**Kick-off: foam vacuum gripper for palletizing robots**

Our customer palletizes mixed cartons for several brands. It runs its own robots and pays for their repairs. Its operators lose time to grippers that must leave the robot for cleaning, and to cartons that cover only part of the suction face. It wants a foam area gripper that picks any carton without being set up for it.

**Work**
- 29 kg with the face covered, lifted at 1.5 g, with a factor of 2 on holding force. A carton over half the face weighs up to 14 kg.
- Suction openings spread over at least 360 x 240 mm. Outline no larger than 500 x 370 mm.
- No more than 90 mm from the robot's spacer to the carton.
- 11 kg at most: the arm carries 40 kg with the load.
- Lets go within 0.5 s. A stop cuts the robot's outputs, but the blower runs on and the load must stay held.
- It always faces down, in carton dust.

**Fits to**
- Spacer: six M6 on a 125 mm circle, two 6 mm dowels 80 mm apart.
- 3 kW side-channel blower with a 50 mm hose. A relief valve holds 25 to 30 kPa; the gripper must survive 50 kPa if it sticks. The blower cabinet can turn suction into blowing on a 24 V signal.
- 6 bar air in a 4 mm tube. 24 V by one M12 plug, with one output and one input.
- A snagged hose pulls sideways with 200 N.

**Upkeep**
- One person changes the worn face and cleans out dust weekly, on the robot, without tools, in two minutes.
- Everything inside can be reached with hand tools.

**Making it**
We expect 100 a year, to order, at a middling price. We are a small builder of automation equipment, working in metal and sheet. There is no money for moulds; tooling is acceptable only if other gripper sizes can share it. Two fitters assemble with hand tools.

**Design reasoning**

**What the load asks of the face**

At 1.5 g, 29 kg pulls with 29 x 14.7 = 426 N, say 430 N. A factor of 2 makes that 860 N, which at 25 kPa needs 0.034 m² of open foam. I use 221 oval cells of 10 x 20 mm in nine staggered rows: 221 x 178.5 mm² = 0.0395 m², or 986 N. The foam is 440 x 320 x 20 mm, soft enough to follow a carton's tape and flaps.

The vacuum also loads the gripper itself. On the chamber's 428 x 308 mm it presses lid and floor together with 4.0 kN at 30 kPa and 6.6 kN at 50 kPa. That load, far above the payload, shapes the structure.

**Cells that nobody covers**

Left open, 221 holes of 3.5 mm add up to 2,130 mm², more than the hose connection's 1,520 mm² bore. Each cell therefore has to close itself.

A plain restrictor is the simplest answer. Held to about 0.07 l/s, it would also starve a covered cell on leaky board. A ball valve leaves a covered cell open until some 0.19 l/s flows, nearly three times as much. I choose a 6 mm stainless ball in a 7 mm pocket, which rises 2 mm to a 3.5 mm seat. Shutting all of them at once takes 221 x 0.19 l/s = 151 m³/h. Both flows are estimates to be tested.

A shut ball is held by 30 kPa x 9.6 mm² = 0.29 N against a weight of 0.009 N, so it would stay shut if a carton arrived late. A notch in each seat bleeds the cell empty and the ball drops. The price is up to 56 m³/h of constant leakage.

**A floor that opens for cleaning**

The balls lie in an 8 mm rigid PVC plate and close on a 2 mm aluminium seat plate. A 3 mm sponge sheet, squeezed to 2 mm by spacers, parts the cells. The stack is screwed together dry. Gluing would be thinner, but a jammed ball would then scrap the floor.

PVC suits 221 machined pockets, and at about half aluminium's density it saves over 1 kg. Its M3 threads take only 0.3 N m. Both faces are milled flat, so no gasket needs adjusting. Two dowels set the seats over the pockets.

**Keeping the box from folding**

The chamber is 30 mm high. Its 30 x 308 mm section is six times the hose bore, so distant cells see nearly the same vacuum. Fifteen bought standoffs hold lid and floor apart. Twenty-one M3 screws tie the thin seat plate to the stiffer PVC.

The lid is milled from 10 mm aluminium 6061, with pockets down to a 2.5 mm skin that save about 1.4 kg. The widest pocket is 57 mm across: 0.5 x 0.05 MPa x 57² / 2.5² = 13 MPa at 50 kPa. The robot's threads sit in the ribs and are blind, so they cannot leak.

For the walls, a frame milled from plate would waste most of its blank. One extruded 6063 section serves all four sides and other gripper sizes, which justifies the die. It is sawn, drilled and tapped, and milled corners join it. Two struts brace the long walls at the middle. Two side blocks screw the frame to both plates.

**A face that comes off by hand**

Foam wears fastest, so it is stuck to a 4 mm laser-cut aluminium carrier. Edge latches would be quick, but the carrier would span its full 320 mm width. Studs 160 mm apart, with 80 mm overhangs, cut the deflection of a strip across the width to about a tenth. Four stainless studs at 280 x 160 mm pass through sealed sleeves to hand knobs on the lid.

The filter lies between carrier and floor and is also their gasket: polyester mesh between two 2 mm sponge facings. The studs' shoulders stop on the lid and leave it 2.9 mm of its free 4.2 mm. At 14 kPa over 0.119 m², each stud carries about 417 N, plus 107 N of payload. On the M4 screw at its foot that is 524 / 8.8 = 60 MPa. A knob turned to 2 N m gives about 1.7 kN, so the shoulder stays seated.

**Letting go**

A 56 mm sponge-faced disc covers four vents in a base on the lid. It needs 74 N at 30 kPa, and 123 N at 50 kPa on its whole area. A 16 mm piston gives 121 N at 6 bar, too little. A 20 mm piston gives 188 N, or 173 N after 13 N of spring and 2 N of seal friction at full lift.

A cylinder above the disc would need a bridge over the lid. I make a short cup that hangs under the valve's base, with the disc's stem as its rod. The rod runs in a bought bush. The spring pulls with 5 N when shut, so without air both spring and vacuum keep the disc closed.

The vents total 673 mm², under half of the hose bore. The disc alone would leave about 6 kPa against a running blower, and 6 kPa x 0.0395 m² = 237 N would hold a light carton. The same robot output must therefore also switch the blower to blowing.

**Air and wires**

The solenoid valve, vacuum switch and M12 splitter stand on the lid behind the hose connection, inside the frame's outline. Air passes through the lid and along a clipped 4 mm tube to the cylinder. Arm tube and cable are strapped to the hose. The switch proves vacuum, not a load, since uncovered cells close themselves.

**Building and servicing**

The floor stack is built first: dowels, sheet, balls, spacers, seat plate, then posts. The frame is screwed up separately, lowered on and screwed through its blocks. Sleeves and seal follow, then the lid with its hose connection and release valve already fitted. The units on top come next, and carrier and filter last.

For weekly service, four knobs come off and the carrier drops out with the filter. About 61 mm of downward travel frees the studs.

**Check against the brief**

- 29 kg at 1.5 g: met by calculation, factor 2.3 at 25 kPa. A factor of 2 needs at least 193 cells covered.
- 14 kg on half the face: 110 cells give 491 N, enough for 16 kg at a factor of 2. To be tested, since cells at the carton's edge leak.
- Suction openings: met, 406 x 276 mm.
- Outline: met, 450 x 330 mm.
- Spacer to carton: met, 79 mm with the foam relaxed.
- Mass: my first estimate was 8 kg and the pieces add up to about 9 kg. Within 11 kg, to be weighed.
- Release in 0.5 s: to be tested; I expect the chamber to vent in 0.2 s. It depends on the blower reversing.
- Held after a stop: met while the blower runs. The valve closes at rest.
- Facing down: met. Dust: to be tested; the filter guards the balls from below, but air drawn in under the raised disc is unfiltered. Its dust can't be cleaned out without tools, so the vents need a filter, which isn't in the model yet. The balls need gravity, so the gripper must not work on its side.
- Spacer, hose, air and plug: met, with six M6 on 125 mm, 6 mm dowels 80 mm apart, a 50 mm stub, a 4 mm push-in inlet and one M12.
- Blower: to be tested. It must deliver the 151 m³/h that shuts every ball; if it can't, the ball pockets must be narrower.
- 50 kPa: to be tested. I estimate 166 MPa in the seat plate at its worst post, where 6061-T6 yields at 240 MPa. The PVC plate's stress between its pockets must still be worked out.
- Snagged hose: met, 2.3 MPa in the hose connection (yield 240) and about 100 N in its most loaded screw, or 11 MPa (yield at least 210).
- Weekly service: no tools, met for face and filter if a spare carrier stands ready with its foam and studs, but not yet for dust in the chamber; two minutes, to be tested.
- Hand tools inside: met, the four knobs and eleven socket screws free the lid once the gripper is off the robot.
- Tooling: met, one shared extrusion die and no moulds.
- Two fitters with hand tools: met for the tools, as all is screwed, glued or lightly pressed; hours not worked out.
- Middling price: not costed; quotes are needed before release.

The filter gasket is the weakest seal. The carrier bows between its studs, and I estimate only 0.4 mm of squeeze at the middle of a long edge. Scatter of 0.2 mm in the parts can halve that; if it leaks on test, the carrier must be thicker. The return spring has a modest fatigue margin, about 1.26.

design.py (build123d, millimetres) builds the pieces and their assembly, and ends with product, the parts list, where each made piece names the folder of its shop programs. Its other words: bodies: what moves as one, the first standing still; joins: how the copies of a body hold; joints: a tree, each at 0 in the pose drawn; after: joints that move first; holds_by: the pair that keeps a setting, or hand, or load; rattles: tumbles in a closed room; stops: copies that meet at the end of a range; springs: their two ends; cables: drawn only; order: each copy with the way it comes from, and how far; show: about six seconds of the product at work; stands: false if it is held, hung or bolted down; mounted: what a wall, door or bench holds; comes_out: pulls right out; part_of: the larger machine; yearly: how many are made in a year; spec: the ratings, loads, sizes and flows of such a product; drives: what moves each axis; tools: tool points with their payload. Part 1 of 2:

FILE: design.py
"""Blower-fed foam vacuum area gripper: head with ball valves and release valve, filter cassette, quick-change foam carrier."""

import math

from build123d import *


# Suction face: staggered rows of cells, one ball valve each
LENGTH, WIDTH = 440, 320
CELL_PITCH, ROW_PITCH = 16.5, 32
ROWS, ROW_CELLS = 9, 25
FOAM_T = 20
FOAM_CELL_W, FOAM_CELL_L = 10, 20  # oval cells
FOAM_KEY_HOLE = 4  # lets a key reach each stud screw
CARRIER_T, CARRIER_HOLE = 4, 9
PAD_R = 2  # corners of foam, carrier and filter

# Filter cassette: mesh between two sponge facings, which are also the carrier's gasket
FACING_T, FACING_HOLE = 2, 11
MESH_T = 0.2
# The studs' shoulders stop the squeeze at a third, 1.3, with 410 N on each. The carrier bows between them, and under vacuum and
# payload leaves 0.7 in the middle and 0.5 at the worst cell. The metal and the faced valve plate scatter by 0.2, so nothing is adjusted.
FILTER_GAP = 2.9

# Floor of the head, screwed together dry so that it opens for cleaning: the balls lie in the valve plate and close upward on
# the seat plate. The sponge valve sheet between them parts the cells; it is squeezed by 1 at the spacers, and by 0.5 or more at 30 kPa.
VALVE_PLATE_T, VALVE_GAP, SEAT_PLATE_T = 8, 2, 2
VALVE_SHEET_T, VALVE_SHEET_HOLE = 3, 9  # before it is squeezed; its holes stand well clear of the balls
BALL_D, BALL_BORE, BALL_BORE_DEPTH = 6, 7, 5  # 0.19 l/s of air lifts a ball to its seat
INLET_W, INLET_L = 3, 6.5  # a slot, so that a resting ball lets air pass both ways
SEAT_HOLE = 3.5
BLEED_NOTCH = 1.5  # half round, in each seat's rim: 0.07 l/s pass a shut ball, and empty a cell that is covered late in 0.05 s
PIN_D, PIN_L, PIN_DEPTH, PIN_SEAT, PIN_CORE = 4, 12, 6, 3.95, 3.8  # two dowels ISO 2338 set the seats over the pockets
PIN_HOLE, PIN_SLOT = 4.2, 5.2  # a hole and a slot in the seat plate
PLATE_R = 4  # corners of floor and lid
FLOOR_SPACER, SEAT_SPACER, SPACER_PLAY = (10, 5.3), (6, 3.2), 0.5  # rings that stop the squeeze of the valve sheet

# Frame: one extruded section, with a lip round each plate and a seal groove under it
CHAMBER_H, SIDE_H, WALL = 30, 50, 11
LEDGE = 6  # the plates lap the wall by this
LIP_PLAY, LIP_TIP = 0.3, 1.2
FLAT_H, SLOPE_R = 26, 40
GROOVE_AT, GROOVE_W, GROOVE_DEPTH, CORD = 3, 3.2, 2, 3  # sponge cord, squeezed by a third
GROOVE_BEND = 6
CORNER_X, CORNER_Y = 14, 18
CORNER_POCKET_R = 3.5
END_SCREW_AT = 4  # from the wall's inner face
END_SCREW_Z = (3, -9)  # turned over at the other end, so that the screws of two sides cross in a corner
END_THREAD = 12
PAIR = 12  # between the two screws of a side block, and between the struts
STRUT_D, STRUT_THREAD = 8, 11
SIDE_SEAL_D, SIDE_SEAL_T = 7, 1  # bonded seals under the side screws
BLOCK_X, BLOCK_L = 110, 22
POST_AF, POST_THREAD = 8, 12  # hexagon standoffs
POST_INSET = 6  # from the wall to the middle of a post or block; a post clears it by 1.4 or more
POST_RELIEF = 11  # in each corner

# Lid
LID_T = 10
LID_SKIN, LID_RIM, LID_RIB, POCKET_R = 2.5, 17, 12, 7  # ribbed underside
SPINE, SLEEVE_RIB, PORT_PAD, SWITCH_PAD, MIDDLE_POCKET = 14, 26, 32, 8, (34, 100)
LID_THREAD, LID_CORE = 7.2, 8.8  # blind, so that no screw opens a leak
PORT_X = 146  # hose stub at -x, release valve at +x
# Robot face: six blind M6 and two dowel holes 6 H7 in the lid's ribs. They take the spacer that suits the arm's ISO 9409-1 flange.
MOUNT_PCD, MOUNT_THREAD = 125, 6
MOUNT_PIN, MOUNT_PIN_CORE, MOUNT_PIN_Y = 6, 5.8, 40

# Carrier clamp
STUD_X, STUD_Y = 140, 80
STUD_D, STUD_TIP, STUD_TIP_L, TIP_LEAD = 12, 6, 13, 1
STUD_LEAD = 1.5  # on the shoulder and in the sleeve's mouth: wherever a tip has entered, the shank follows
STUD_THREAD = 14
STUD_KEY, STUD_SOCKET, STUD_PILOT, STUD_PILOT_DEPTH = 3, 3.5, 3.1, 4.5  # a socket in the tip holds the stud against its screw
STUD_HOLE, TIP_HOLE = 13, 7  # in the filter, and in the lid
SHIM_D, SHIM_BORE, SHIM_T = 12, 4.3, 1  # ISO 7093 M4
SLEEVE_D, SLEEVE_BORE, SLEEVE_SEAT, SLEEVE_SEAT_DEPTH = 22, 13, 18, 6
SLEEVE_END_PLAY, SLEEVE_HOLE = 0.5, 18.5
KNOB_D, KNOB_H, KNOB_HUB, KNOB_HUB_H = 42, 31, 17, 12
KNOB_LOBES, KNOB_LOBE_R, KNOB_VALLEY_R, KNOB_EDGE_R = 6, 9, 8, 8
KNOB_BUSH_AF, KNOB_BUSH_L = 10, 12  # a hexagon, so that it can't turn in the plastic
KNOB_WASHER_D, KNOB_WASHER_T = 22, 2

# Hose stub, for 50 mm suction hose
STUB_D, STUB_BORE, STUB_H = 50, 44, 62
FLANGE_D, FLANGE_T, FLANGE_PCD = 82, 6, 68
STUB_PILOT = 8

# O-rings on the pilots of stub and sleeves, squeezed 20%
RING_CORD, RING_GROOVE_W, RING_GROOVE_DEPTH, RING_LAND = 1.5, 2, 1.2, 1.5
PILOT_PLAY = 0.1

# Release valve
BASE_W, BASE_T, BASE_R, BASE_SCREWS = 58, 5, 3, 46
VENT_R, VENT_W, VENT_ARC = 18.5, 9, 36
VENT_HOLE = 48  # in lid and gasket
SPONGE_T, SPONGE_SQUEEZE = 2, 0.6  # base gasket and disc seal
FOOT_D = 7.5  # four feet stand through the gasket on the lid
DISC_D, DISC_T, LIFT = 56, 5, 13.5
ROD_D, ROD_HOLE, ROD_TIP, ROD_TIP_L = 6, 7, 5, 12
ROD_RELIEF, ROD_RELIEF_W = 3.7, 2  # DIN 76, so that the disc screws down to the shoulder
ROD_KEY, ROD_SOCKET, ROD_PILOT, ROD_PILOT_DEPTH = 2.5, 3, 2.6, 4  # a socket in the tip holds the rod while the disc goes on or off
CAP_D, CAP_H, CAP_SEAL_BORE, CAP_SEAL_T = 10, 9.5, 5.7, 1
CAP_THREAD, CAP_KEY, CAP_SOCKET = 6, 4, 2.5

# Its cylinder is a cup under the base that ends 16 below the lid. The disc's stem is the piston rod, and a spring pulls it shut.
CYLINDER_BORE, CYLINDER_D, CYLINDER_L, CYLINDER_FLOOR = 20, 25, 27, 1.5
LUG_AT, LUG_W, LUG_T, LUG_BLEND = 16, 8, 4, 5.5  # under two of the base's spokes
PORT_FACE, PORT_FACE_W, CYLINDER_PORT, PORT_CORE_L = 17.5, 13, 3.5, 6
PASSAGE, PASSAGE_Z, BREATHER_Z = 1.2, 0.7, 6.2  # over the floor, and under the base at the spigot's end
SPIGOT_H = 6  # centres the cup on the base, and stops the piston 2.5 before the spring is solid
PISTON_PLAY, PISTON_T, PISTON_LAND, ROD_PLAY = 0.3, 4.8, 1.2, 0.04
CUP_SEAL_BORE, CUP_SEAL_T, CUP_SEAL_LIP, CUP_SEAL_GROOVE = 14, 2.55, 0.3, 2.8  # pneumatic lip seal 20 x 14, 2 N of friction
BUSH_D, BUSH_L, BUSH_BOSS = 8, 6, 11  # ISO 3547 wrapped bush
SPRING_D, SPRING_WIRE, SPRING_COILS, SPRING_FREE = 17, 1, 4.5, 33  # 5 N shut and 13 N open: 220 to 560 MPa, for millions of strokes
SPRING_SEAT, SPRING_SEAT_DEPTH = 17.6, 4

# Air and electrics lie on the lid behind the hose stub, inside the frame's outline; their supplies come down along the hose
UNITS_X, LANE, SOLENOID_Y, SWITCH_Y = -198, 9, 126, 100
UNIT_T, UNIT_SCREW_AT = 15, 10
SOLENOID_L, COIL_L, INLET_H, SWITCH_L, JUNCTION_W, JUNCTION_L = 28, 24, 6, 24, 30, 22
OUTLET_SEAT = 9  # for the O-ring under the valve
M8_SOCKET, M8_SOCKET_L, M12_SOCKET, M12_SOCKET_L = 8, 8, 12, 11  # IEC 61076-2-104 and -101
PLUG_D, PLUG_L, PLUG_NUT, PLUG_THREAD, LEAD_D = 10, 30, 11, 6, 4
TUBE_D, TUBE_DEPTH, ORIFICE, PORT, PORT_L = 4, 15, 2.5, 5, 4  # push-in fittings M5
FITTING_AF, FITTING_D, FITTING_H, HEX_H, COLLAR_D, COLLAR_H = 10, 9.8, 16.7, 4, 8, 2.2
ELBOW_AF, ELBOW_D, ELBOW_H, ELBOW_REACH = 8, 10.5, 12, 18.5
TUBE_Y, TUBE_BOW = 61, (-130, 116)  # the tube's way under the lid, clear of sleeves and posts
CLIP_W, CLIP_T, CLIP_HOLE, CLIP_SCREW_AT, CLIP_END = 10, 1.2, 4.4, 10, 15

# Screws, by thread diameter
PITCH = {3: 0.5, 4: 0.7, 5: 0.8, 6: 1}
CORE = {3: 2.5, 4: 3.3, 5: 4.2, 6: 5}
CLEAR = {3: 3.4, 4: 4.5, 5: 5.5, 6: 6.6}
CAP_HEAD = {3: (5.5, 2.5), 4: (7, 3)}  # ISO 4762: head and key
FLAT_KEY = {4: 2.5, 5: 3}  # ISO 10642
FLAT_HEAD = 2.24  # ISO 10642 head, in thread diameters
COUNTERBORE, COUNTERBORE_DEPTH = 7.5, 4
DRILL_POINT = 118
BREAK = 0.5  # lead-in chamfers

CARRIER_DROP, FILTER_DROP = 148, 57

# Levels, from the foam's face up
CARRIER_TOP = FOAM_T + CARRIER_T
FLOOR_Z = CARRIER_TOP + FILTER_GAP
FLOOR_T = VALVE_PLATE_T + VALVE_GAP + SEAT_PLATE_T
CHAMBER_Z = FLOOR_Z + FLOOR_T
MID_Z = CHAMBER_Z + CHAMBER_H / 2
LID_Z = CHAMBER_Z + CHAMBER_H
TOP_Z = LID_Z + LID_T
FOOT_H = SPONGE_T - SPONGE_SQUEEZE
BASE_Z = TOP_Z + FOOT_H
ROD_OUT = BASE_T + LIFT + SPONGE_T
DISC_Z = BASE_Z + ROD_OUT
SPRING_L = SPIGOT_H + SPRING_SEAT_DEPTH
CLIP_GRIP = 2 * CLIP_T
STUD_L = LID_Z + SLEEVE_SEAT_DEPTH - CARRIER_TOP - SHIM_T
SLEEVE_FOOT, SLEEVE_NECK = FLOOR_T - SLEEVE_END_PLAY, SLEEVE_SEAT_DEPTH - SLEEVE_END_PLAY
BALL_Z = VALVE_PLATE_T - BALL_BORE_DEPTH + math.sqrt(BALL_D**2 - INLET_W**2) / 2

# Places in plan
INNER_X, INNER_Y = LENGTH / 2 - LEDGE, WIDTH / 2 - LEDGE
LONG_SIDE, END_SIDE = 2 * (INNER_X + WALL - CORNER_X), 2 * (INNER_Y + WALL - CORNER_Y)
QUADRANTS = [(1, 1), (-1, 1), (-1, -1), (1, -1)]
CELL_ROWS = [((row - (ROWS - 1) / 2) * ROW_PITCH, ROW_CELLS - row % 2) for row in range(ROWS)]
CELLS = [((k - (count - 1) / 2) * CELL_PITCH, y) for y, count in CELL_ROWS for k in range(count)]
STUDS = [(sx * STUD_X, sy * STUD_Y) for sx, sy in QUADRANTS]
BLOCKS = [(s * BLOCK_X, s * (INNER_Y - POST_INSET)) for s in (1, -1)]
POSTS = [
    (1.5 * CELL_PITCH, -ROW_PITCH / 2),
    *[(s * (INNER_X - POST_INSET), s * ROW_PITCH / 2) for s in (1, -1)],
    *[(-s * 1.5 * CELL_PITCH, s * (INNER_Y - POST_INSET)) for s in (1, -1)],
    *[(sx * (INNER_X - POST_INSET), sy * (INNER_Y - POST_INSET)) for sx, sy in QUADRANTS],
]


def between_rows(*places):
    return [(i * CELL_PITCH, j * ROW_PITCH) for i, j in places]


INNER_POSTS = between_rows((3.5, 3.5), (-2, 2.5), (5, -2.5), (-3.5, -2.5), (-6.5, -0.5), (10.5, 0.5))  # keep the floor within 1 mm at 50 kPa
LID_SCREWS = POSTS + BLOCKS
FLOOR_SCREWS = LID_SCREWS + INNER_POSTS
# Round each post the seat screws tie the thin seat plate to the stiffer valve plate, which so shares the vacuum's load
SEAT_SCREWS = between_rows(
    (3.5, 0.5), (-10.5, 0.5), (-6.5, 0.5), (-3.5, 0.5), (9, 0.5), (-1, 1.5), (-5, 2.5), (3.5, 2.5),
    (-6.5, 3.5), (-4.5, 3.5), (1.5, 3.5), (5, 3.5), (7.5, 3.5),
    (-11, -0.5), (-2, -0.5), (9, -0.5), (4.5, -1.5), (10.5, -1.5), (-2, -2.5), (-6.5, -3.5), (1.5, -3.5),
)
PINS = between_rows((-4, 1.5), (10, 1.5))
SIDE_SCREWS = [x + s * PAIR / 2 for x in (0, BLOCK_X) for s in (-1, 1)]
RIB_Y = MOUNT_PCD / 4
MOUNT_PINS = [(0, s * MOUNT_PIN_Y) for s in (1, -1)]
AIR_PORT, SWITCH_PORT, CLIP_THREAD = (UNITS_X - LANE, SOLENOID_Y), (UNITS_X + LANE, SWITCH_Y), (0, TUBE_Y - CLIP_SCREW_AT)
UNIT_HOLES = [(UNITS_X - LANE, SOLENOID_Y + s * UNIT_SCREW_AT) for s in (1, -1)] + [(UNITS_X + s * UNIT_SCREW_AT, RIB_Y) for s in (1, -1)]
CYLINDER_HOLES = [(s * LUG_AT, 0) for s in (1, -1)]
BASE_HOLES = [(sx * BASE_SCREWS / 2, sy * BASE_SCREWS / 2) for sx, sy in QUADRANTS]

UP, DOWN = (Align.CENTER, Align.CENTER, Align.MIN), (Align.CENTER, Align.CENTER, Align.MAX)
TO_X, TO_MINUS_X, TO_Y, TO_MINUS_Y, OVER = (0, 90, 0), (0, -90, 0), (-90, 0, 0), (90, 0, 0), (180, 0, 0)  # turn +z that way


def polar(radius, angle):
    return radius * math.cos(math.radians(angle)), radius * math.sin(math.radians(angle))


FLANGE_HOLES = [polar(FLANGE_PCD / 2, 45 + 90 * k) for k in range(4)]
MOUNT_HOLES = [polar(MOUNT_PCD / 2, 30 + 60 * k) for k in range(6)]
LID_THREADS = [(x + dx, y) for dx, holes in ((-PORT_X, FLANGE_HOLES), (PORT_X, BASE_HOLES)) for x, y in holes]
VENTS = [45 + 90 * k - VENT_ARC / 2 for k in range(4)]


def at_height(points, z, turn=(0, 0, 0)):
    return [Location((x, y, z), turn) for x, y in points]


def drill_depth(size, thread):
    return thread + 3 * PITCH[size]


def drill_point(diameter):
    return diameter / 2 / math.tan(math.radians(DRILL_POINT / 2))


def blind_hole(diameter, depth):
    Cylinder(diameter / 2, depth, align=DOWN, mode=Mode.SUBTRACT)
    with Locations(Location((0, 0, -depth), OVER)):
        Cone(diameter / 2, 0, drill_point(diameter), align=UP, mode=Mode.SUBTRACT)


def blind_thread(size, thread):
    """Tapped holes at the current locations, with the core drilled three pitches deeper."""
    Cylinder(size / 2, thread, align=DOWN, mode=Mode.SUBTRACT)
    blind_hole(CORE[size], drill_depth(size, thread))


def countersunk(size, depth):
    CounterSinkHole(CLEAR[size] / 2, FLAT_HEAD * size / 2, depth, counter_sink_angle=90)


def lead_in(diameter, size=BREAK):
    Cone(diameter / 2 - size, diameter / 2 + size, 2 * size, align=DOWN, mode=Mode.SUBTRACT)


def stepped_hole(diameter, depth, core, core_depth):
    """Tapped or reamed in a flat-bottomed core hole."""
    Cylinder(diameter / 2, depth, align=DOWN, mode=Mode.SUBTRACT)
    Cylinder(core / 2, core_depth, align=DOWN, mode=Mode.SUBTRACT)


def hexagon(across_flats, z):
    with BuildSketch(Plane.XY.offset(z)) as sketch:
        RegularPolygon(across_flats / 2, 6, major_radius=False)
    return sketch.sketch


def perforated(corner, *patterns):
    """The whole face, less round holes: each pattern is (diameter, places)."""
    with BuildSketch() as face:
        RectangleRounded(LENGTH, WIDTH, corner)
        for diameter, places in patterns:
            with Locations(*places):
                Circle(diameter / 2, mode=Mode.SUBTRACT)
    return face.sketch


# Carrier and filter


def foam_face():
    with BuildSketch() as face:
        RectangleRounded(LENGTH, WIDTH, PAD_R)
        with Locations(*CELLS):
            SlotOverall(FOAM_CELL_L, FOAM_CELL_W, rotation=90, mode=Mode.SUBTRACT)
        with Locations(*STUDS):
            Circle(FOAM_KEY_HOLE / 2, mode=Mode.SUBTRACT)
    return face.sketch


def make_foam_pad():
    with BuildPart() as pad:
        extrude(foam_face(), FOAM_T)
    return pad.part


def carrier_face():
    return perforated(PAD_R, (CARRIER_HOLE, CELLS))


def make_carrier():
    with BuildPart() as carrier:
        extrude(carrier_face(), CARRIER_T)
        with Locations(*at_height(STUDS, 0, OVER)):
            countersunk(4, CARRIER_T)
    return carrier.part


def make_stud():
    with BuildPart() as stud:
        Cylinder(STUD_D / 2, STUD_L, align=UP)
        chamfer(stud.faces().sort_by(Axis.Z)[-1].edges(), STUD_LEAD)
        chamfer(stud.faces().sort_by(Axis.Z)[0].edges(), BREAK)
        Cylinder(STUD_TIP / 2, STUD_L + STUD_TIP_L, align=UP)
        chamfer(stud.faces().sort_by(Axis.Z)[-1].edges(), TIP_LEAD)
        with Locations((0, 0, STUD_L + STUD_TIP_L)):
            blind_hole(STUD_PILOT, STUD_PILOT_DEPTH)
        extrude(hexagon(STUD_KEY, STUD_L + STUD_TIP_L), -STUD_SOCKET, mode=Mode.SUBTRACT)
        with Locations(Rotation(*OVER)):
            blind_thread(4, STUD_THREAD)
    return stud.part


def filter_facing_face():
    return perforated(PAD_R, (FACING_HOLE, CELLS), (STUD_HOLE, STUDS))


def make_filter_facing():
    with BuildPart() as facing:
        extrude(filter_facing_face(), FACING_T)
    return facing.part


def filter_mesh_face():
    return perforated(PAD_R, (STUD_HOLE, STUDS))


def make_filter_mesh():
    with BuildPart() as mesh:
        extrude(filter_mesh_face(), MESH_T)
    return mesh.part


# Floor


def make_valve_plate():
    with BuildPart() as plate:
        extrude(perforated(PLATE_R, (SLEEVE_SEAT, STUDS), (3, SEAT_SCREWS)), VALVE_PLATE_T)
        with Locations(*at_height(FLOOR_SCREWS, 0, OVER)):
            countersunk(5, VALVE_PLATE_T)
        with Locations(*at_height(STUDS, VALVE_PLATE_T)):
            lead_in(SLEEVE_SEAT)
        with Locations(*at_height(PINS, VALVE_PLATE_T)):
            stepped_hole(PIN_SEAT, PIN_DEPTH, PIN_CORE, PIN_DEPTH + BREAK)
            lead_in(PIN_SEAT)
        with Locations(*at_height(CELLS, VALVE_PLATE_T)):
            Hole(BALL_BORE / 2, BALL_BORE_DEPTH)
        with BuildSketch():
            with Locations(*CELLS):
                SlotOverall(INLET_L, INLET_W, rotation=90)
        extrude(amount=VALVE_PLATE_T - BALL_BORE_DEPTH, mode=Mode.SUBTRACT)
    return plate.part


VALVE_SHEET_HOLES = VALVE_SHEET_HOLE, FLOOR_SPACER[0] + SPACER_PLAY, SEAT_SPACER[0] + SPACER_PLAY
SEAT_PLATE_HOLES = SEAT_HOLE, CLEAR[5], CLEAR[3]


def floor_face(cell_hole, floor_screw_hole, seat_screw_hole):
    with BuildSketch() as face:
        add(perforated(PLATE_R, (cell_hole, CELLS), (SLEEVE_HOLE, STUDS), (floor_screw_hole, FLOOR_SCREWS), (seat_screw_hole, SEAT_SCREWS), (PIN_HOLE, PINS[:1])))
        with Locations(PINS[1]):
            SlotOverall(PIN_SLOT, PIN_HOLE, mode=Mode.SUBTRACT)
    return face.sketch


def make_valve_sheet():
    with BuildPart() as sheet:
        extrude(floor_face(*VALVE_SHEET_HOLES), VALVE_SHEET_T)
    return sheet.part


def make_seat_plate():
    with BuildPart() as plate:
        with BuildSketch():
            add(floor_face(*SEAT_PLATE_HOLES))
            with Locations(*[(x, y + SEAT_HOLE / 2) for x, y in CELLS]):
                Circle(BLEED_NOTCH / 2, mode=Mode.SUBTRACT)
        extrude(amount=SEAT_PLATE_T)
    return plate.part


# Frame: each piece lies about its mid-height, with the wall's inner face at y = 0 (a corner's also at x = 0)


def bulge(back):
    """The outside of the frame: an upright flat between two crowned slopes, filled in as far as back."""
    tip = LEDGE + LIP_PLAY + LIP_TIP
    with BuildSketch() as section:
        with BuildLine():
            Polyline((tip, SIDE_H / 2), (back, SIDE_H / 2), (back, -SIDE_H / 2), (tip, -SIDE_H / 2))
            RadiusArc((WALL, -FLAT_H / 2), (tip, -SIDE_H / 2), SLOPE_R)
            Line((WALL, -FLAT_H / 2), (WALL, FLAT_H / 2))
            RadiusArc((tip, SIDE_H / 2), (WALL, FLAT_H / 2), SLOPE_R)
        make_face()
    return section.sketch


def side_section():
    with BuildSketch() as section:
        add(bulge(0))
        with Locations((0, SIDE_H / 2), (0, -SIDE_H / 2)):
            Rectangle(2 * (LEDGE + LIP_PLAY), SIDE_H - CHAMBER_H, mode=Mode.SUBTRACT)
        with Locations((GROOVE_AT, CHAMBER_H / 2), (GROOVE_AT, -CHAMBER_H / 2)):
            Rectangle(GROOVE_W, 2 * GROOVE_DEPTH, mode=Mode.SUBTRACT)
    return section.sketch


def end_holes(length):
    return [(end * length / 2, END_SCREW_AT, end * z) for end in (1, -1) for z in END_SCREW_Z]


def side(length, screws=()):
    with BuildPart() as bar:
        extrude(Plane.YZ * side_section(), length / 2, both=True)
        with Locations(*[Location(at, TO_X if at[0] > 0 else TO_MINUS_X) for at in end_holes(length)]):
            blind_thread(4, END_THREAD)
        for x in screws:
            with Locations(Location((x, WALL, 0), TO_Y)):
                CounterBoreHole(CLEAR[4] / 2, COUNTERBORE / 2, COUNTERBORE_DEPTH + SIDE_SEAL_T, WALL)
    return bar.part


def make_end_side():
    return side(END_SIDE)


def make_long_side():
    return side(LONG_SIDE, SIDE_SCREWS)


def make_corner():
    lip, bend = LEDGE + LIP_PLAY, GROOVE_AT - GROOVE_BEND
    with BuildPart() as corner:
        extrude(Plane.YZ * bulge(WALL - CORNER_Y), SIDE_H, both=True)
        extrude(Plane.XZ * bulge(WALL - CORNER_X), SIDE_H, both=True, mode=Mode.INTERSECT)
        with BuildSketch(Plane.XY.offset(CHAMBER_H / 2), Plane.XY.offset(-SIDE_H / 2)):  # room for the plates
            with Locations((lip, lip)):
                RectangleRounded(SIDE_H, SIDE_H, CORNER_POCKET_R, align=Align.MAX)
        extrude(amount=(SIDE_H - CHAMBER_H) / 2, mode=Mode.SUBTRACT)
        with BuildSketch(Plane.XY.offset(CHAMBER_H / 2), Plane.XY.offset(-CHAMBER_H / 2)):  # seal grooves
            with Locations((bend - SIDE_H / 2, bend - SIDE_H / 2)):
                for radius, mode in ((GROOVE_BEND + GROOVE_W / 2, Mode.ADD), (GROOVE_BEND - GROOVE_W / 2, Mode.SUBTRACT)):
                    RectangleRounded(SIDE_H + 2 * radius, SIDE_H + 2 * radius, radius, mode=mode)
        extrude(amount=GROOVE_DEPTH, both=True, mode=Mode.SUBTRACT)
        with Locations((-POST_INSET, -POST_INSET)):
            Hole(POST_RELIEF / 2, SIDE_H)
        with Locations(*corner_screws()):
            CounterBoreHole(CLEAR[4] / 2, COUNTERBORE / 2, COUNTERBORE_DEPTH, CORNER_Y)
    return corner.part


def corner_screws():
    return [Location((WALL, END_SCREW_AT, z), TO_X) for z in END_SCREW_Z] + [Location((END_SCREW_AT, WALL, -z), TO_Y) for z in END_SCREW_Z]


def make_frame_seal():
    with BuildPart() as seal:
        with BuildSketch(mode=Mode.PRIVATE) as loop:
            RectangleRounded(2 * (INNER_X + GROOVE_AT), 2 * (INNER_Y + GROOVE_AT), GROOVE_BEND)
        path = loop.wire()
        with BuildSketch(Plane(path @ 0, z_dir=path % 0)):
            Circle(CORD / 2)
        sweep(path=path)
    return seal.part


def make_strut():
    with BuildPart() as strut:
        Cylinder(STRUT_D / 2, 2 * INNER_Y)
        chamfer(strut.edges().filter_by(GeomType.CIRCLE), BREAK)
        with Locations((0, 0, INNER_Y), Location((0, 0, -INNER_Y), OVER)):
            blind_thread(4, STRUT_THREAD)
    return strut.part


def post_threads():
    Hole(CORE[5] / 2, CHAMBER_H)
    with Locations((0, 0, CHAMBER_H / 2), (0, 0, -CHAMBER_H / 2)):
        Hole(5 / 2, POST_THREAD)


def make_post():
    with BuildPart() as post:
        Cylinder(POST_AF / 2 + 2 * BREAK, CHAMBER_H)
        chamfer(post.edges().filter_by(GeomType.CIRCLE), 0.9)
        with BuildSketch():
            RegularPolygon(POST_AF / 2, 6, major_radius=False, rotation=30)
        extrude(amount=CHAMBER_H / 2, both=True, mode=Mode.INTERSECT)
        post_threads()
    return post.part


def make_side_block():
    with BuildPart() as block:
        Box(BLOCK_L, 2 * POST_INSET, CHAMBER_H)
        post_threads()
        with Locations(*[Location((s * PAIR / 2, 0, 0), TO_Y) for s in (-1, 1)]):
            Hole(4 / 2, 2 * POST_INSET)
    return block.part


def ring_groove(seat, z):
    with BuildSketch(Plane.XY.offset(z)) as groove:
        Circle(seat / 2)
        Circle(seat / 2 - RING_GROOVE_DEPTH, mode=Mode.SUBTRACT)
    return groove.sketch


RING_INSET = RING_LAND + RING_GROOVE_W / 2
SLEEVE_RINGS = (RING_INSET - SLEEVE_FOOT, CHAMBER_H + SLEEVE_NECK - RING_INSET)
STUB_RING = RING_INSET - STUB_PILOT


def make_sleeve():
    with BuildPart() as sleeve:
        with Locations((0, 0, -SLEEVE_FOOT)):
            Cylinder((SLEEVE_SEAT - PILOT_PLAY) / 2, SLEEVE_FOOT + CHAMBER_H + SLEEVE_NECK, align=UP)
        Hole(SLEEVE_BORE / 2, 2 * CHAMBER_H)
        chamfer(sleeve.edges().filter_by(GeomType.CIRCLE), BREAK)
        with Locations(Location((0, 0, -SLEEVE_FOOT), OVER)):
            lead_in(SLEEVE_BORE, STUD_LEAD)
        with BuildSketch():
            Circle(SLEEVE_D / 2)
            Circle(SLEEVE_BORE / 2, mode=Mode.SUBTRACT)
        extrude(amount=CHAMBER_H)
        for z in SLEEVE_RINGS:
            extrude(ring_groove(SLEEVE_SEAT, z), RING_GROOVE_W / 2, both=True, mode=Mode.SUBTRACT)
    return sleeve.part


# Lid and what it carries


def lid_pockets():
    """Corners of each pocket between the lid's ribs, counter-clockwise."""
    x_end, y_end, middle, post = LENGTH / 2 - LID_RIM, WIDTH / 2 - LID_RIM, RIB_Y - LID_RIB / 2, INNER_POSTS[0][0]
    inner, outer = (SPINE / 2, STUD_X - SLEEVE_RIB / 2), (STUD_X + SLEEVE_RIB / 2, x_end)
    near, far = (RIB_Y + LID_RIB / 2, STUD_Y - LID_RIB / 2), (STUD_Y + LID_RIB / 2, y_end)

    def flipped(span):
        return -span[1], -span[0]

    half = [(column, row) for column in (inner, outer) for row in (near, far, flipped(near), flipped(far))]
    half += [(column, (-middle, middle)) for column in (MIDDLE_POCKET, (PORT_X + PORT_PAD, x_end))]
    spans = half + [(flipped(column), flipped(row)) for column, row in half]
    spans.remove((inner, far))  # parted by a rib over a post
    spans += [((inner[0], post - LID_RIB / 2), far), ((post + LID_RIB / 2, inner[1]), far)]
    spans.remove((flipped(outer), far))  # shortened under the vacuum switch
    spans += [((SWITCH_PORT[0] + SWITCH_PAD, -outer[0]), far)]
    return [[(x0, y0), (x1, y0), (x1, y1), (x0, y1)] for (x0, x1), (y0, y1) in spans]


def make_lid():
    with BuildPart() as lid:
        extrude(perforated(PLATE_R, (STUB_D, [(-PORT_X, 0)]), (VENT_HOLE, [(PORT_X, 0)]), (TIP_HOLE, STUDS)), LID_T)
        chamfer(lid.faces().sort_by(Axis.Z)[-1].outer_wire().edges(), BREAK)
        with BuildSketch() as pockets:
            for corners in lid_pockets():
                Polygon(*corners, align=None)
            fillet(pockets.vertices(), POCKET_R)
        extrude(amount=LID_T - LID_SKIN, mode=Mode.SUBTRACT)
        with Locations(*at_height(STUDS, 0, OVER)):
            Hole(SLEEVE_SEAT / 2, SLEEVE_SEAT_DEPTH)
            lead_in(SLEEVE_SEAT)
        with Locations((-PORT_X, 0, LID_T)):
            lead_in(STUB_D)
        with Locations(*at_height(LID_SCREWS, LID_T)):
            countersunk(5, LID_T)
        for size, places in ((4, LID_THREADS), (3, UNIT_HOLES), (MOUNT_THREAD, MOUNT_HOLES)):
            with Locations(*at_height(places, LID_T)):
                stepped_hole(size, LID_THREAD, CORE[size], LID_CORE)
        with Locations(*at_height(MOUNT_PINS, LID_T)):
            stepped_hole(MOUNT_PIN, LID_THREAD, MOUNT_PIN_CORE, LID_CORE)
            lead_in(MOUNT_PIN)
        with Locations(*at_height(MOUNT_HOLES, LID_T)):
            lead_in(MOUNT_THREAD)
        with Locations((*SWITCH_PORT, LID_T), Location((*AIR_PORT, 0), OVER)):
            stepped_hole(PORT, LID_THREAD, CORE[PORT], LID_T)
        with Locations(Location((*CLIP_THREAD, 0), OVER)):
            stepped_hole(4, LID_THREAD, CORE[4], LID_CORE)
    return lid.part


def make_hose_stub():
    with BuildPart() as stub:
        Cylinder(STUB_D / 2, STUB_H, align=UP)
        Cylinder((STUB_D - PILOT_PLAY) / 2, STUB_PILOT, align=DOWN)
        for end in (0, -1):
            chamfer(stub.faces().sort_by(Axis.Z)[end].edges(), BREAK)
        Cylinder(FLANGE_D / 2, FLANGE_T, align=UP)
        chamfer(stub.edges().filter_by(GeomType.CIRCLE).group_by(SortBy.RADIUS)[-1], BREAK)
        Hole(STUB_BORE / 2, STUB_H)
        extrude(ring_groove(STUB_D, STUB_RING), RING_GROOVE_W / 2, both=True, mode=Mode.SUBTRACT)
        with Locations(*at_height(FLANGE_HOLES, FLANGE_T)):
            countersunk(4, FLANGE_T)
    return stub.part


def make_release_base():
    with BuildPart() as base:
        with BuildSketch():
            RectangleRounded(BASE_W, BASE_W, BASE_R)
            for start in VENTS:
                SlotArc(Edge.make_circle(VENT_R, start_angle=start, end_angle=start + VENT_ARC), VENT_W, mode=Mode.SUBTRACT)
        extrude(amount=BASE_T)
        chamfer(base.faces().sort_by(Axis.Z)[-1].outer_wire().edges(), BREAK)
        Cylinder((CYLINDER_BORE - PILOT_PLAY) / 2, SPIGOT_H, align=DOWN)
        with Locations((0, 0, SPRING_SEAT_DEPTH)):
            Cylinder(SPRING_SEAT / 2, SPRING_L, align=DOWN, mode=Mode.SUBTRACT)
            Cylinder(BUSH_BOSS / 2, SPRING_SEAT_DEPTH + FOOT_H, align=DOWN)
        with Locations((0, 0, BASE_T)):
            Hole(BUSH_D / 2, BASE_T + FOOT_H)
            lead_in(BUSH_D)
        with Locations(*BASE_HOLES):
            Cylinder(FOOT_D / 2, FOOT_H, align=DOWN)
        with Locations(*at_height(BASE_HOLES, BASE_T)):
            countersunk(4, BASE_T + FOOT_H)
        with Locations(*CYLINDER_HOLES):
            Hole(3 / 2, BASE_T)
    return base.part


def base_gasket_face():
    with BuildSketch() as face:
        RectangleRounded(BASE_W, BASE_W, BASE_R)
        Circle(VENT_HOLE / 2, mode=Mode.SUBTRACT)
        with Locations(*BASE_HOLES):
            Circle((FOOT_D + SPACER_PLAY) / 2, mode=Mode.SUBTRACT)
    return face.sketch


def make_base_gasket():
    with BuildPart() as gasket:
        extrude(base_gasket_face(), SPONGE_T)
    return gasket.part


def make_release_disc():
    with BuildPart() as disc:
        Cylinder(DISC_D / 2, DISC_T, align=UP)
        chamfer(disc.edges().filter_by(GeomType.CIRCLE), BREAK)
        Hole(ROD_TIP / 2, DISC_T)
    return disc.part


def cylinder_face(lugs=False):
    """Round, with a rib at the back for the air port."""
    with BuildSketch() as face:
        Circle(CYLINDER_D / 2)
        Rectangle(PORT_FACE_W, PORT_FACE, align=(Align.CENTER, Align.MIN))
        if lugs:
            SlotCenterToCenter(2 * LUG_AT, LUG_W)
        roots = face.vertices().filter_by(lambda corner: math.hypot(corner.X, corner.Y) < CYLINDER_D / 2 + BREAK and abs(corner.Y) > BREAK)
        fillet(roots, LUG_BLEND)
    return face.sketch


CYLINDER_INLET = Location((0, PORT_FACE, CYLINDER_PORT - CYLINDER_L), TO_Y)
CYLINDER_PASSAGES = (CYLINDER_FLOOR + PASSAGE_Z - CYLINDER_L, -BREATHER_Z)


def make_cylinder_body():
    """The face that seats under the base lies on z = 0."""
    with BuildPart() as body:
        extrude(cylinder_face(), CYLINDER_L, dir=(0, 0, -1))
        extrude(cylinder_face(lugs=True), LUG_T, dir=(0, 0, -1))
        Hole(CYLINDER_BORE / 2, CYLINDER_L - CYLINDER_FLOOR)
        lead_in(CYLINDER_BORE)
        with Locations(*CYLINDER_HOLES):
            Hole(CLEAR[3] / 2, LUG_T)
        with Locations(CYLINDER_INLET):
            stepped_hole(PORT, PORT_L + BREAK, CORE[PORT], PORT_CORE_L)
        with Locations(*[Location((0, PORT_FACE, z), TO_Y) for z in CYLINDER_PASSAGES]):
            Hole(PASSAGE / 2, PORT_FACE - CYLINDER_BORE / 4)
    return body.part


SEAL_GROOVE_Z = -SPIGOT_H - PISTON_LAND


def make_cylinder_rod():
    """Fully out, in the coordinates of the base."""
    with BuildPart() as rod:
        with Locations((0, 0, -SPIGOT_H)):
            Cylinder((CYLINDER_BORE - PISTON_PLAY) / 2, PISTON_T, align=DOWN)
            Cylinder((ROD_D - ROD_PLAY) / 2, SPIGOT_H + ROD_OUT, align=UP)
        Cylinder(ROD_TIP / 2, ROD_OUT + ROD_TIP_L, align=UP)
        chamfer(rod.faces().sort_by(Axis.Z)[-1].edges(), BREAK)
        with Locations((0, 0, ROD_OUT + ROD_TIP_L)):
            blind_hole(ROD_PILOT, ROD_PILOT_DEPTH)
        extrude(hexagon(ROD_KEY, ROD_OUT + ROD_TIP_L), -ROD_SOCKET, mode=Mode.SUBTRACT)
        with BuildSketch(Plane.XY.offset(SEAL_GROOVE_Z)):
            Circle(CYLINDER_BORE / 2)
            Circle(CUP_SEAL_BORE / 2, mode=Mode.SUBTRACT)
        extrude(amount=-CUP_SEAL_GROOVE, mode=Mode.SUBTRACT)
        with BuildSketch(Plane.XY.offset(ROD_OUT)):
            Circle(ROD_D / 2)
            Circle(ROD_RELIEF / 2, mode=Mode.SUBTRACT)
        extrude(amount=ROD_RELIEF_W, mode=Mode.SUBTRACT)
    return rod.part


def make_return_spring():
    with BuildPart() as spring:
        Cylinder(SPRING_D / 2, SPRING_L, align=UP)
        Hole(SPRING_D / 2 - SPRING_WIRE, SPRING_L)
    return spring.part


def make_ring(outside, bore, thickness):
    with BuildPart() as ring:
        Cylinder(outside / 2, thickness, align=UP)
        Hole(bore / 2, thickness)
    return ring.part


def make_disc_seal():
    return make_ring(DISC_D, ROD_HOLE, SPONGE_T)


# Bought parts


def make_cap_screw(size, length):
    head, key = CAP_HEAD[size]
    with BuildPart() as screw:
        Cylinder(head / 2, size, align=UP)
        chamfer(screw.faces().sort_by(Axis.Z)[-1].edges(), size / 10)
        Cylinder(size / 2, length, align=DOWN)
        chamfer(screw.faces().sort_by(Axis.Z)[0].edges(), size / 10)
        extrude(hexagon(key, size), -0.55 * size, mode=Mode.SUBTRACT)
    return screw.part


def make_flat_screw(size, length):
    with BuildPart() as screw:
        Cylinder(size / 2, length, align=DOWN)
        chamfer(screw.faces().sort_by(Axis.Z)[0].edges(), size / 10)
        Cone(size / 2, FLAT_HEAD * size / 2, (FLAT_HEAD - 1) * size / 2, align=DOWN)
        extrude(hexagon(FLAT_KEY[size], 0), -0.44 * size, mode=Mode.SUBTRACT)
    return screw.part


def make_ball():
    with BuildPart() as ball:
        Sphere(BALL_D / 2)
    return ball.part


def make_o_ring(seat):
    with BuildPart() as ring:
        Torus((seat - RING_CORD) / 2, RING_CORD / 2)
    return ring.part


def make_knob():
    with BuildPart() as knob:
        with BuildSketch(Plane.XY.offset(KNOB_HUB_H)) as lobes:
            Circle(KNOB_D / 2 - KNOB_LOBE_R)
            with PolarLocations(KNOB_D / 2 - KNOB_LOBE_R, KNOB_LOBES, start_angle=180 / KNOB_LOBES):
                Circle(KNOB_LOBE_R)
            fillet(lobes.vertices(), KNOB_VALLEY_R)
        extrude(amount=KNOB_H - KNOB_HUB_H)
        fillet(knob.faces().filter_by(Plane.XY).edges(), KNOB_EDGE_R)
        Cylinder(KNOB_HUB / 2, KNOB_HUB_H, align=UP)
        extrude(hexagon(KNOB_BUSH_AF, 0), KNOB_BUSH_L, mode=Mode.SUBTRACT)
    return knob.part


def make_knob_bush():
    with BuildPart() as bush:
        extrude(hexagon(KNOB_BUSH_AF, 0), KNOB_BUSH_L)
        Hole(STUD_TIP / 2, KNOB_BUSH_L)
    return bush.part


def make_cap_nut():
    with BuildPart() as nut:
        Cylinder(CAP_D / 2, CAP_H, align=UP)
        fillet(nut.faces().sort_by(Axis.Z)[-1].edges(), 2 * BREAK)
        Hole(ROD_TIP / 2, CAP_THREAD + BREAK)
        extrude(hexagon(CAP_KEY, CAP_H), -CAP_SOCKET, mode=Mode.SUBTRACT)
    return nut.part


def make_pin():
    with BuildPart() as pin:
        Cylinder(PIN_D / 2, PIN_L, align=UP)
        chamfer(pin.edges().filter_by(GeomType.CIRCLE), PIN_D / 10)
    return pin.part


def make_piston_seal():
    """Its heel lies on z = 0, and its two lips point down, toward the air."""
    inner, outer = CUP_SEAL_BORE / 2, CYLINDER_BORE / 2
    with BuildPart() as seal:
        with BuildSketch(Plane.XZ):
            Polygon(
                (inner, 0), (inner - CUP_SEAL_LIP, -CUP_SEAL_T), (inner + BREAK, -CUP_SEAL_T), ((inner + outer) / 2, -CUP_SEAL_T / 2),
                (outer - BREAK, -CUP_SEAL_T), (outer + CUP_SEAL_LIP, -CUP_SEAL_T), (outer - PISTON_PLAY / 2, 0), align=None,
            )
        revolve(axis=Axis.Z)
    return seal.part


def make_tube_clip():
    """Drawn shut: the tube runs along y over x = 0, and the screw is at +x."""
    middle = TUBE_D / 2 + CLIP_T
    with BuildPart() as clip:
        with BuildSketch(Plane.XZ):
            with Locations((0, middle)):
                Circle(middle)
            Rectangle(CLIP_END, CLIP_GRIP, align=Align.MIN)
            with Locations((0, middle)):
                Circle(TUBE_D / 2, mode=Mode.SUBTRACT)
        extrude(amount=CLIP_W / 2, both=True)
        fillet(clip.edges().filter_by(Axis.Z).group_by(Axis.X)[-1], 0.4 * CLIP_W)
        with Locations((CLIP_SCREW_AT, 0)):
            Hole(CLIP_HOLE / 2, CLIP_GRIP)
    return clip.part


def make_fitting():
    with BuildPart() as fitting:
        extrude(hexagon(FITTING_AF, 0), HEX_H)
        Cylinder(FITTING_D / 2, FITTING_H - COLLAR_H, align=UP)
        Cylinder(COLLAR_D / 2, FITTING_H, align=UP)
        Cylinder(PORT / 2, PORT_L, align=DOWN)
        Hole(ORIFICE / 2, FITTING_H)
        with Locations((0, 0, FITTING_H)):
            Hole(TUBE_D / 2 + PILOT_PLAY, TUBE_DEPTH)
    return fitting.part


def make_elbow():
    with BuildPart() as elbow:
        extrude(hexagon(ELBOW_AF, 0), HEX_H)
        Cylinder(PORT / 2, PORT_L, align=DOWN)
        with Locations((0, 0, HEX_H)):
            Cylinder(ELBOW_D / 2, ELBOW_H - HEX_H + ELBOW_D / 2, align=UP)
        fillet(elbow.faces().sort_by(Axis.Z)[-1].edges(), BREAK)
        with Locations(Location((0, 0, ELBOW_H), TO_X)):
            Cylinder(FITTING_D / 2, ELBOW_REACH - COLLAR_H, align=UP)
            Cylinder(COLLAR_D / 2, ELBOW_REACH, align=UP)
        Hole(ORIFICE / 2, ELBOW_H + ORIFICE)
        with Locations(Location((ELBOW_REACH, 0, ELBOW_H), TO_X)):
            Hole(TUBE_D / 2 + PILOT_PLAY, TUBE_DEPTH)
            Hole(ORIFICE / 2, ELBOW_REACH)
    return elbow.part


# The three units stand on z = 0, with their sockets toward -y
SOLENOID_SOCKET = Location((0, -SOLENOID_L / 2 - COIL_L, UNIT_T / 2), TO_MINUS_Y)
SWITCH_SOCKET = Location((0, -SWITCH_L / 2, UNIT_T / 2), TO_MINUS_Y)
JUNCTION_LEADS = [Location((s * LANE, JUNCTION_L / 2, UNIT_T / 2), TO_Y) for s in (-1, 1)]


def pin_socket(diameter, length):
    Cylinder(diameter / 2, length, align=UP)
    with Locations((0, 0, length)):
        Hole(diameter / 2 - 1, length - 2)


def unit_block(width, length, screws=()):
    with BuildPart() as block:
        Box(width, length, UNIT_T, align=UP)
        fillet(block.edges().filter_by(Axis.Z), 2 * BREAK)
        for place in screws:
            with Locations(place):
                Hole(CLEAR[3] / 2, UNIT_T)
    return block.part


def make_solenoid_valve():
    with BuildPart() as valve:
        add(unit_block(UNIT_T, SOLENOID_L, [(0, s * UNIT_SCREW_AT) for s in (1, -1)]))
        with Locations((0, -(SOLENOID_L + COIL_L) / 2, UNIT_T / 2)):
            Box(UNIT_T - 4 * BREAK, COIL_L, UNIT_T - 2 * BREAK)
        with Locations(SOLENOID_SOCKET):
            pin_socket(M8_SOCKET, M8_SOCKET_L)
        with Locations((0, 0, UNIT_T + INLET_H)):
            Cylinder(COLLAR_D / 2, INLET_H, align=DOWN)
            Hole(TUBE_D / 2 + PILOT_PLAY, TUBE_DEPTH)
        with Locations(Rotation(*OVER)):  # outlet
            stepped_hole(OUTLET_SEAT, RING_GROOVE_DEPTH, ORIFICE, PORT_L)
        with Locations(Location((-UNIT_T / 2, 0, UNIT_T / 2), TO_MINUS_X)):  # exhaust, with a sintered silencer
            Hole(PORT / 2, 2 * BREAK)
    return valve.part


def make_vacuum_switch():
    with BuildPart() as switch:
        add(unit_block(UNIT_T, SWITCH_L))
        Cylinder(PORT / 2, PORT_L + 2 * BREAK, align=DOWN)
        Hole(ORIFICE / 2, PORT_L + 2 * BREAK)
        with Locations(SWITCH_SOCKET):
            pin_socket(M8_SOCKET, M8_SOCKET_L)
    return switch.part


def make_tool_connector():
    with BuildPart() as connector:
        add(unit_block(JUNCTION_W, JUNCTION_L, [(s * UNIT_SCREW_AT, 0) for s in (1, -1)]))
        with Locations(Location((0, -JUNCTION_L / 2, UNIT_T - BREAK - M12_SOCKET / 2), TO_MINUS_Y)):
            pin_socket(M12_SOCKET, M12_SOCKET_L)
        with Locations(*JUNCTION_LEADS):
            Hole(LEAD_D / 2 + PILOT_PLAY, LEAD_D)
    return connector.part


def make_plug():
    with BuildPart() as plug:
        Cylinder(PLUG_D / 2, PLUG_L, align=UP)
        chamfer(plug.faces().sort_by(Axis.Z)[-1].edges(), 4 * BREAK)
        Cylinder(PLUG_NUT / 2, M8_SOCKET_L, align=UP)
        Hole(M8_SOCKET / 2, PLUG_THREAD)
        with Locations((0, 0, PLUG_L)):
            Hole(LEAD_D / 2 + PILOT_PLAY, LEAD_D)
    return plug.part

# Where things stand
CORNERS = [Location((sx * INNER_X, sy * INNER_Y, MID_Z), turn) for (sx, sy), turn in zip(QUADRANTS, ((0, 0, 0), (0, 180, 0), (0, 0, 180), OVER))]
REAR, FRONT = Location((0, INNER_Y, MID_Z)), Location((0, -INNER_Y, MID_Z), (0, 0, 180))
SUNK = Location((0, 0, -COUNTERBORE_DEPTH))
SIDE_HEADS = [place * Location((x, WALL, 0), TO_Y) * SUNK for place in (REAR, FRONT) for x in SIDE_SCREWS]
STUB, BASE = Location((-PORT_X, 0, TOP_Z)), Location((PORT_X, 0, BASE_Z))
SOLENOID, SWITCH, JUNCTION = at_height([AIR_PORT, SWITCH_PORT, (UNITS_X, RIB_Y)], TOP_Z)
FITTING, ELBOW = BASE * CYLINDER_INLET, Location((*AIR_PORT, LID_Z), OVER)
CLIP = Location((0, TUBE_Y, LID_Z), OVER) * Rotation(0, 0, 90)
PLUGS = [place * Location((0, 0, M8_SOCKET_L - PLUG_THREAD)) for place in (SOLENOID * SOLENOID_SOCKET, SWITCH * SWITCH_SOCKET)]
FILTER_Z = CARRIER_TOP + (FILTER_GAP - MESH_T) / 2
KNOB_Z = TOP_Z + KNOB_WASHER_T

if __name__ == "__main__":
    stud, shim, facing, ball = make_stud(), make_ring(SHIM_D, SHIM_BORE, SHIM_T), make_filter_facing(), make_ball()
    long_side, end_side, corner, frame_seal = make_long_side(), make_end_side(), make_corner(), make_frame_seal()
    strut, post, block, pin = make_strut(), make_post(), make_side_block(), make_pin()
    sleeve, sleeve_ring = make_sleeve(), make_o_ring(SLEEVE_SEAT)
    knob, bush, washer = make_knob(), make_knob_bush(), make_ring(KNOB_WASHER_D, CLEAR[6], KNOB_WASHER_T)
    floor_spacer, seat_spacer = make_ring(*FLOOR_SPACER, VALVE_GAP), make_ring(*SEAT_SPACER, VALVE_GAP)
    side_seal, plug = make_ring(SIDE_SEAL_D, CLEAR[4], SIDE_SEAL_T), make_plug()
    cap_m3x8, cap_m3x10, cap_m3x20, cap_m4x16, cap_m4x20 = (make_cap_screw(*size) for size in ((3, 8), (3, 10), (3, 20), (4, 16), (4, 20)))
    flat_m4x12, flat_m4x16, flat_m5x20 = (make_flat_screw(*size) for size in ((4, 12), (4, 16), (5, 20)))
    assembly = Compound(children=[
        Location((0, 0, LID_Z)) * make_lid(),  # Lid-1
        *[place * long_side for place in (REAR, FRONT)],  # Long side
        *[Location((s * INNER_X, 0, MID_Z), (0, 0, -s * 90)) * end_side for s in (1, -1)],  # End side
        *[place * corner for place in CORNERS],  # Corner
        *[place * seat * SUNK * cap_m4x20 for place in CORNERS for seat in corner_screws()],  # Corner screw
        *[Location((0, 0, MID_Z + s * (CHAMBER_H / 2 - GROOVE_DEPTH / 2))) * frame_seal for s in (-1, 1)],  # Frame seal
        *[Location((s * PAIR / 2, 0, MID_Z), TO_Y) * strut for s in (-1, 1)],  # Strut
        *[place * block for place in at_height(BLOCKS, MID_Z)],  # Side block
        *[place * Location((0, 0, -SIDE_SEAL_T)) * side_seal for place in SIDE_HEADS],  # Side screw seal
        *[place * cap_m4x16 for place in SIDE_HEADS],  # Side screw
        *[place * post for place in at_height(POSTS + INNER_POSTS, MID_Z)],  # Post
        *[place * flat_m5x20 for place in at_height(LID_SCREWS, TOP_Z)],  # Lid screw
        *[place * flat_m5x20 for place in at_height(FLOOR_SCREWS, FLOOR_Z, OVER)],  # Floor screw
        Location((0, 0, FLOOR_Z)) * make_valve_plate(),  # Valve plate-1
        *[place * ball for place in at_height(CELLS, FLOOR_Z + BALL_Z)],  # Valve ball
        *[place * pin for place in at_height(PINS, FLOOR_Z + VALVE_PLATE_T - PIN_DEPTH)],  # Floor dowel
        Location((0, 0, FLOOR_Z + VALVE_PLATE_T + (VALVE_GAP - VALVE_SHEET_T) / 2)) * make_valve_sheet(),  # Valve sheet-1
        *[place * floor_spacer for place in at_height(FLOOR_SCREWS, FLOOR_Z + VALVE_PLATE_T)],  # Floor spacer
        *[place * seat_spacer for place in at_height(SEAT_SCREWS, FLOOR_Z + VALVE_PLATE_T)],  # Seat plate spacer
        Location((0, 0, CHAMBER_Z - SEAT_PLATE_T)) * make_seat_plate(),  # Seat plate-1
        *[place * cap_m3x10 for place in at_height(SEAT_SCREWS, CHAMBER_Z)],  # Seat plate screw
        *[place * sleeve for place in at_height(STUDS, CHAMBER_Z)],  # Sleeve
        *[place * sleeve_ring for z in SLEEVE_RINGS for place in at_height(STUDS, CHAMBER_Z + z)],  # Sleeve O-ring
        STUB * make_hose_stub(),  # Hose stub-1
        STUB * Location((0, 0, STUB_RING)) * make_o_ring(STUB_D),  # Stub O-ring-1
        *[STUB * place * flat_m4x12 for place in at_height(FLANGE_HOLES, FLANGE_T)],  # Stub screw
        Location((PORT_X, 0, TOP_Z - SPONGE_SQUEEZE / 2)) * make_base_gasket(),  # Base gasket-1
        BASE * make_release_base(),  # Release base-1
        *[BASE * place * flat_m4x12 for place in at_height(BASE_HOLES, BASE_T)],  # Base screw
        BASE * make_cylinder_body(),  # Cylinder body-1
        BASE * make_cylinder_rod(),  # Cylinder rod-1
        BASE * Location((0, 0, SEAL_GROOVE_Z)) * make_piston_seal(),  # Piston seal-1
        BASE * Location((0, 0, -SPIGOT_H)) * make_return_spring(),  # Return spring-1
        BASE * Location((0, 0, BASE_T - BUSH_L)) * make_ring(BUSH_D, ROD_D, BUSH_L),  # Rod bush-1
        *[BASE * place * cap_m3x8 for place in at_height(CYLINDER_HOLES, -LUG_T, OVER)],  # Cylinder screw
        Location((PORT_X, 0, DISC_Z)) * make_release_disc(),  # Release disc-1
        Location((PORT_X, 0, DISC_Z - SPONGE_T)) * make_disc_seal(),  # Disc seal-1
        Location((PORT_X, 0, DISC_Z + DISC_T)) * make_ring(CAP_D, CAP_SEAL_BORE, CAP_SEAL_T),  # Cap washer-1
        Location((PORT_X, 0, DISC_Z + DISC_T + CAP_SEAL_T)) * make_cap_nut(),  # Cap nut-1
        SOLENOID * make_solenoid_valve(),  # Solenoid valve-1
        SWITCH * make_vacuum_switch(),  # Vacuum switch-1
        JUNCTION * make_tool_connector(),  # Tool connector-1
        SOLENOID * Location((0, 0, RING_GROOVE_DEPTH / 2)) * make_o_ring(OUTLET_SEAT),  # Valve O-ring-1
        *[place * cap_m3x20 for place in at_height(UNIT_HOLES, TOP_Z + UNIT_T)],  # Unit screw
        FITTING * make_fitting(),  # Air fitting-1
        ELBOW * make_elbow(),  # Air elbow-1
        CLIP * make_tube_clip(),  # Tube clip-1
        CLIP * Location((CLIP_SCREW_AT, 0, CLIP_GRIP)) * make_cap_screw(4, 8),  # Clip screw-1
        *[place * plug for place in PLUGS],  # Plug
        *[place * facing for place in (Location((0, 0, FILTER_Z - FACING_T)), Location((0, 0, FILTER_Z + MESH_T)))],  # Filter facing
        Location((0, 0, FILTER_Z)) * make_filter_mesh(),  # Filter mesh-1
        Location((0, 0, FOAM_T)) * make_carrier(),  # Carrier-1
        Location((0, 0, 0)) * make_foam_pad(),  # Foam pad-1
        *[place * shim for place in at_height(STUDS, CARRIER_TOP)],  # Stud washer
        *[place * stud for place in at_height(STUDS, CARRIER_TOP + SHIM_T)],  # Stud
        *[place * flat_m4x16 for place in at_height(STUDS, FOAM_T, OVER)],  # Stud screw
        *[place * knob for place in at_height(STUDS, KNOB_Z)],  # Knob
        *[place * bush for place in at_height(STUDS, KNOB_Z)],  # Knob bush
        *[place * washer for place in at_height(STUDS, TOP_Z)],  # Knob washer
    ])


def copies(name, *numbers):
    """copies("Post", 15) is all fifteen; with several numbers, just those."""
    return [f"{name}-{n}" for n in (range(1, numbers[0] + 1) if len(numbers) == 1 else numbers)]


def point(place, x=0, y=0, z=0):
    return list((place * Location((x, y, z))).position)


def thread(size, place, depth, male=False, pitch=None):
    """A thread from a place along its z axis."""
    return {"male": male, "d": size, "pitch": pitch or PITCH[size], "from": point(place), "to": point(place, z=depth)}


def leaving(place, z, way=1):
    """A point of a tube or lead on a place's z axis, heading out (1) or in (-1)."""
    return ["head", point(place, z=z), list(place.z_axis.direction * way)]


def put(names, way, travel):
    return {"put": [names] if isinstance(names, str) else names, "from": list(way), "travel": travel}


def made(name, material, finish, **more):
    return {name: {"folder": name.lower().replace(" ", "_"), "material": material, "finish": finish, **more}}


def stainless(standard):
    return {"bought": standard, "finish": "stainless steel"}


HERE = Location()
ABOVE, BELOW, RIGHT, LEFT, BEHIND, AHEAD = (0, 0, 1), (0, 0, -1), (1, 0, 0), (-1, 0, 0), (0, 1, 0), (0, -1, 0)
ELBOW_MOUTH = ELBOW * Location((0, 0, ELBOW_H), TO_X)
CLIP_EYE = CLIP * Location((0, 0, CLIP_T + TUBE_D / 2), TO_Y)
KNOB_UNIT = "lobed knob 42, M6 brass bush, captive washer"
BLOCK_SCREWS = [f"Floor screw-{FLOOR_SCREWS.index(place) + 1}" for place in BLOCKS]
KNOB_JOINTS = [f"knob {n}" for n in range(1, 5)]
UNSCREWED = {name: 360 * CARRIER_DROP / PITCH[STUD_TIP] for name in KNOB_JOINTS}
SHUT = -LIFT - SPONGE_SQUEEZE

product = {
    "name": "Foam vacuum area gripper",
    "yearly": 100,
    "pieces": {
        **made("Lid", "aluminium 6061-T6", "aluminium"),
        **made("Long side", "aluminium 6063-T6", "aluminium"),
        **made("End side", "aluminium 6063-T6", "aluminium"),
        **made("Corner", "aluminium 6061-T6", "aluminium"),
        **made("Strut", "aluminium 6061-T6", "aluminium"),
        **made("Side block", "aluminium 6061-T6", "aluminium"),
        **made("Sleeve", "aluminium 6061-T6", "aluminium"),
        **made("Valve plate", "PVC", "#8a8a88 plastic"),
        **made("Valve sheet", "foam", "black foam"),  # softest closed-cell EPDM sponge, 14 kPa at 25%
        **made("Seat plate", "aluminium 6061-T6", "aluminium"),
        **made("Hose stub", "aluminium 6061-T6", "#5a5a5a anodised aluminium"),
        **made("Release base", "aluminium 6061-T6", "#5a5a5a anodised aluminium"),
        **made("Base gasket", "foam", "black foam"),  # closed-cell EPDM sponge, 40 kPa at 25%
        **made("Cylinder body", "aluminium 6061-T6", "#5a5a5a anodised aluminium"),
        **made("Cylinder rod", "stainless steel 303", "stainless steel", threads=[thread(ROD_TIP, Location((0, 0, ROD_OUT + ROD_TIP_L)), ROD_RELIEF_W - ROD_TIP_L, male=True)]),
        **made("Return spring", "spring steel", "blackened steel"),
        **made("Release disc", "aluminium 6061-T6", "aluminium", threads=[thread(ROD_TIP, HERE, DISC_T)]),
        **made("Disc seal", "foam", "black foam"),  # the base gasket's sponge
        **made("Filter facing", "foam", "#383a3a foam"),  # the valve sheet's sponge
        **made("Filter mesh", "fabric", "black fabric"),  # woven polyester filter cloth
        **made("Carrier", "aluminium 5052-H32", "aluminium"),
        **made("Foam pad", "foam", "#424240 foam"),  # soft EPDM sponge
        **made("Stud", "stainless steel 303", "stainless steel", threads=[thread(STUD_TIP, Location((0, 0, STUD_L + STUD_TIP_L)), 2 - STUD_TIP_L, male=True)]),
        "Valve ball": {**stainless(f"BALL {BALL_D}"), "rattles": True},  # each floats 2 mm in its pocket, lifted by the air
        "Floor dowel": stainless(f"ISO2338 {PIN_D}x{PIN_L}"),
        "Post": {
            "bought": "hexagon standoff M5 x 30, female-female, 8 across flats, aluminium", "material": "aluminium", "finish": "aluminium", "grams": 3.2,
            "threads": [thread(5, Location((0, 0, s * CHAMBER_H / 2)), -s * POST_THREAD) for s in (1, -1)],
        },
        "Frame seal": {"bought": "round sponge cord 3 mm, closed-cell EPDM, spliced endless", "material": "foam", "finish": "black foam", "grams": 5},
        "Sleeve O-ring": {"bought": "ORING 15x1.5"},
        "Stub O-ring": {"bought": "ORING 47x1.5"},
        "Valve O-ring": {"bought": "ORING 6x1.5"},
        "Piston seal": {"bought": "pneumatic piston lip seal 20 x 14 x 2.55, low friction, greased", "material": "rubber NBR", "finish": "black rubber", "grams": 0.4},
        "Rod bush": {"bought": "wrapped composite bush 6 x 8 x 6", "material": "mild steel strip with sintered bronze and PTFE lining", "finish": "tin-plated steel", "grams": 1},
        # Screws and cap nut are set in removable thread lock, but for those of lid and seat plate, which go in dry: no post turns when
        # the lid comes off. Sealant lies under the lid screws' heads and in the frame's butt joints.
        "Corner screw": stainless("ISO4762 M4x20"),
        "Side screw": stainless("ISO4762 M4x16"),
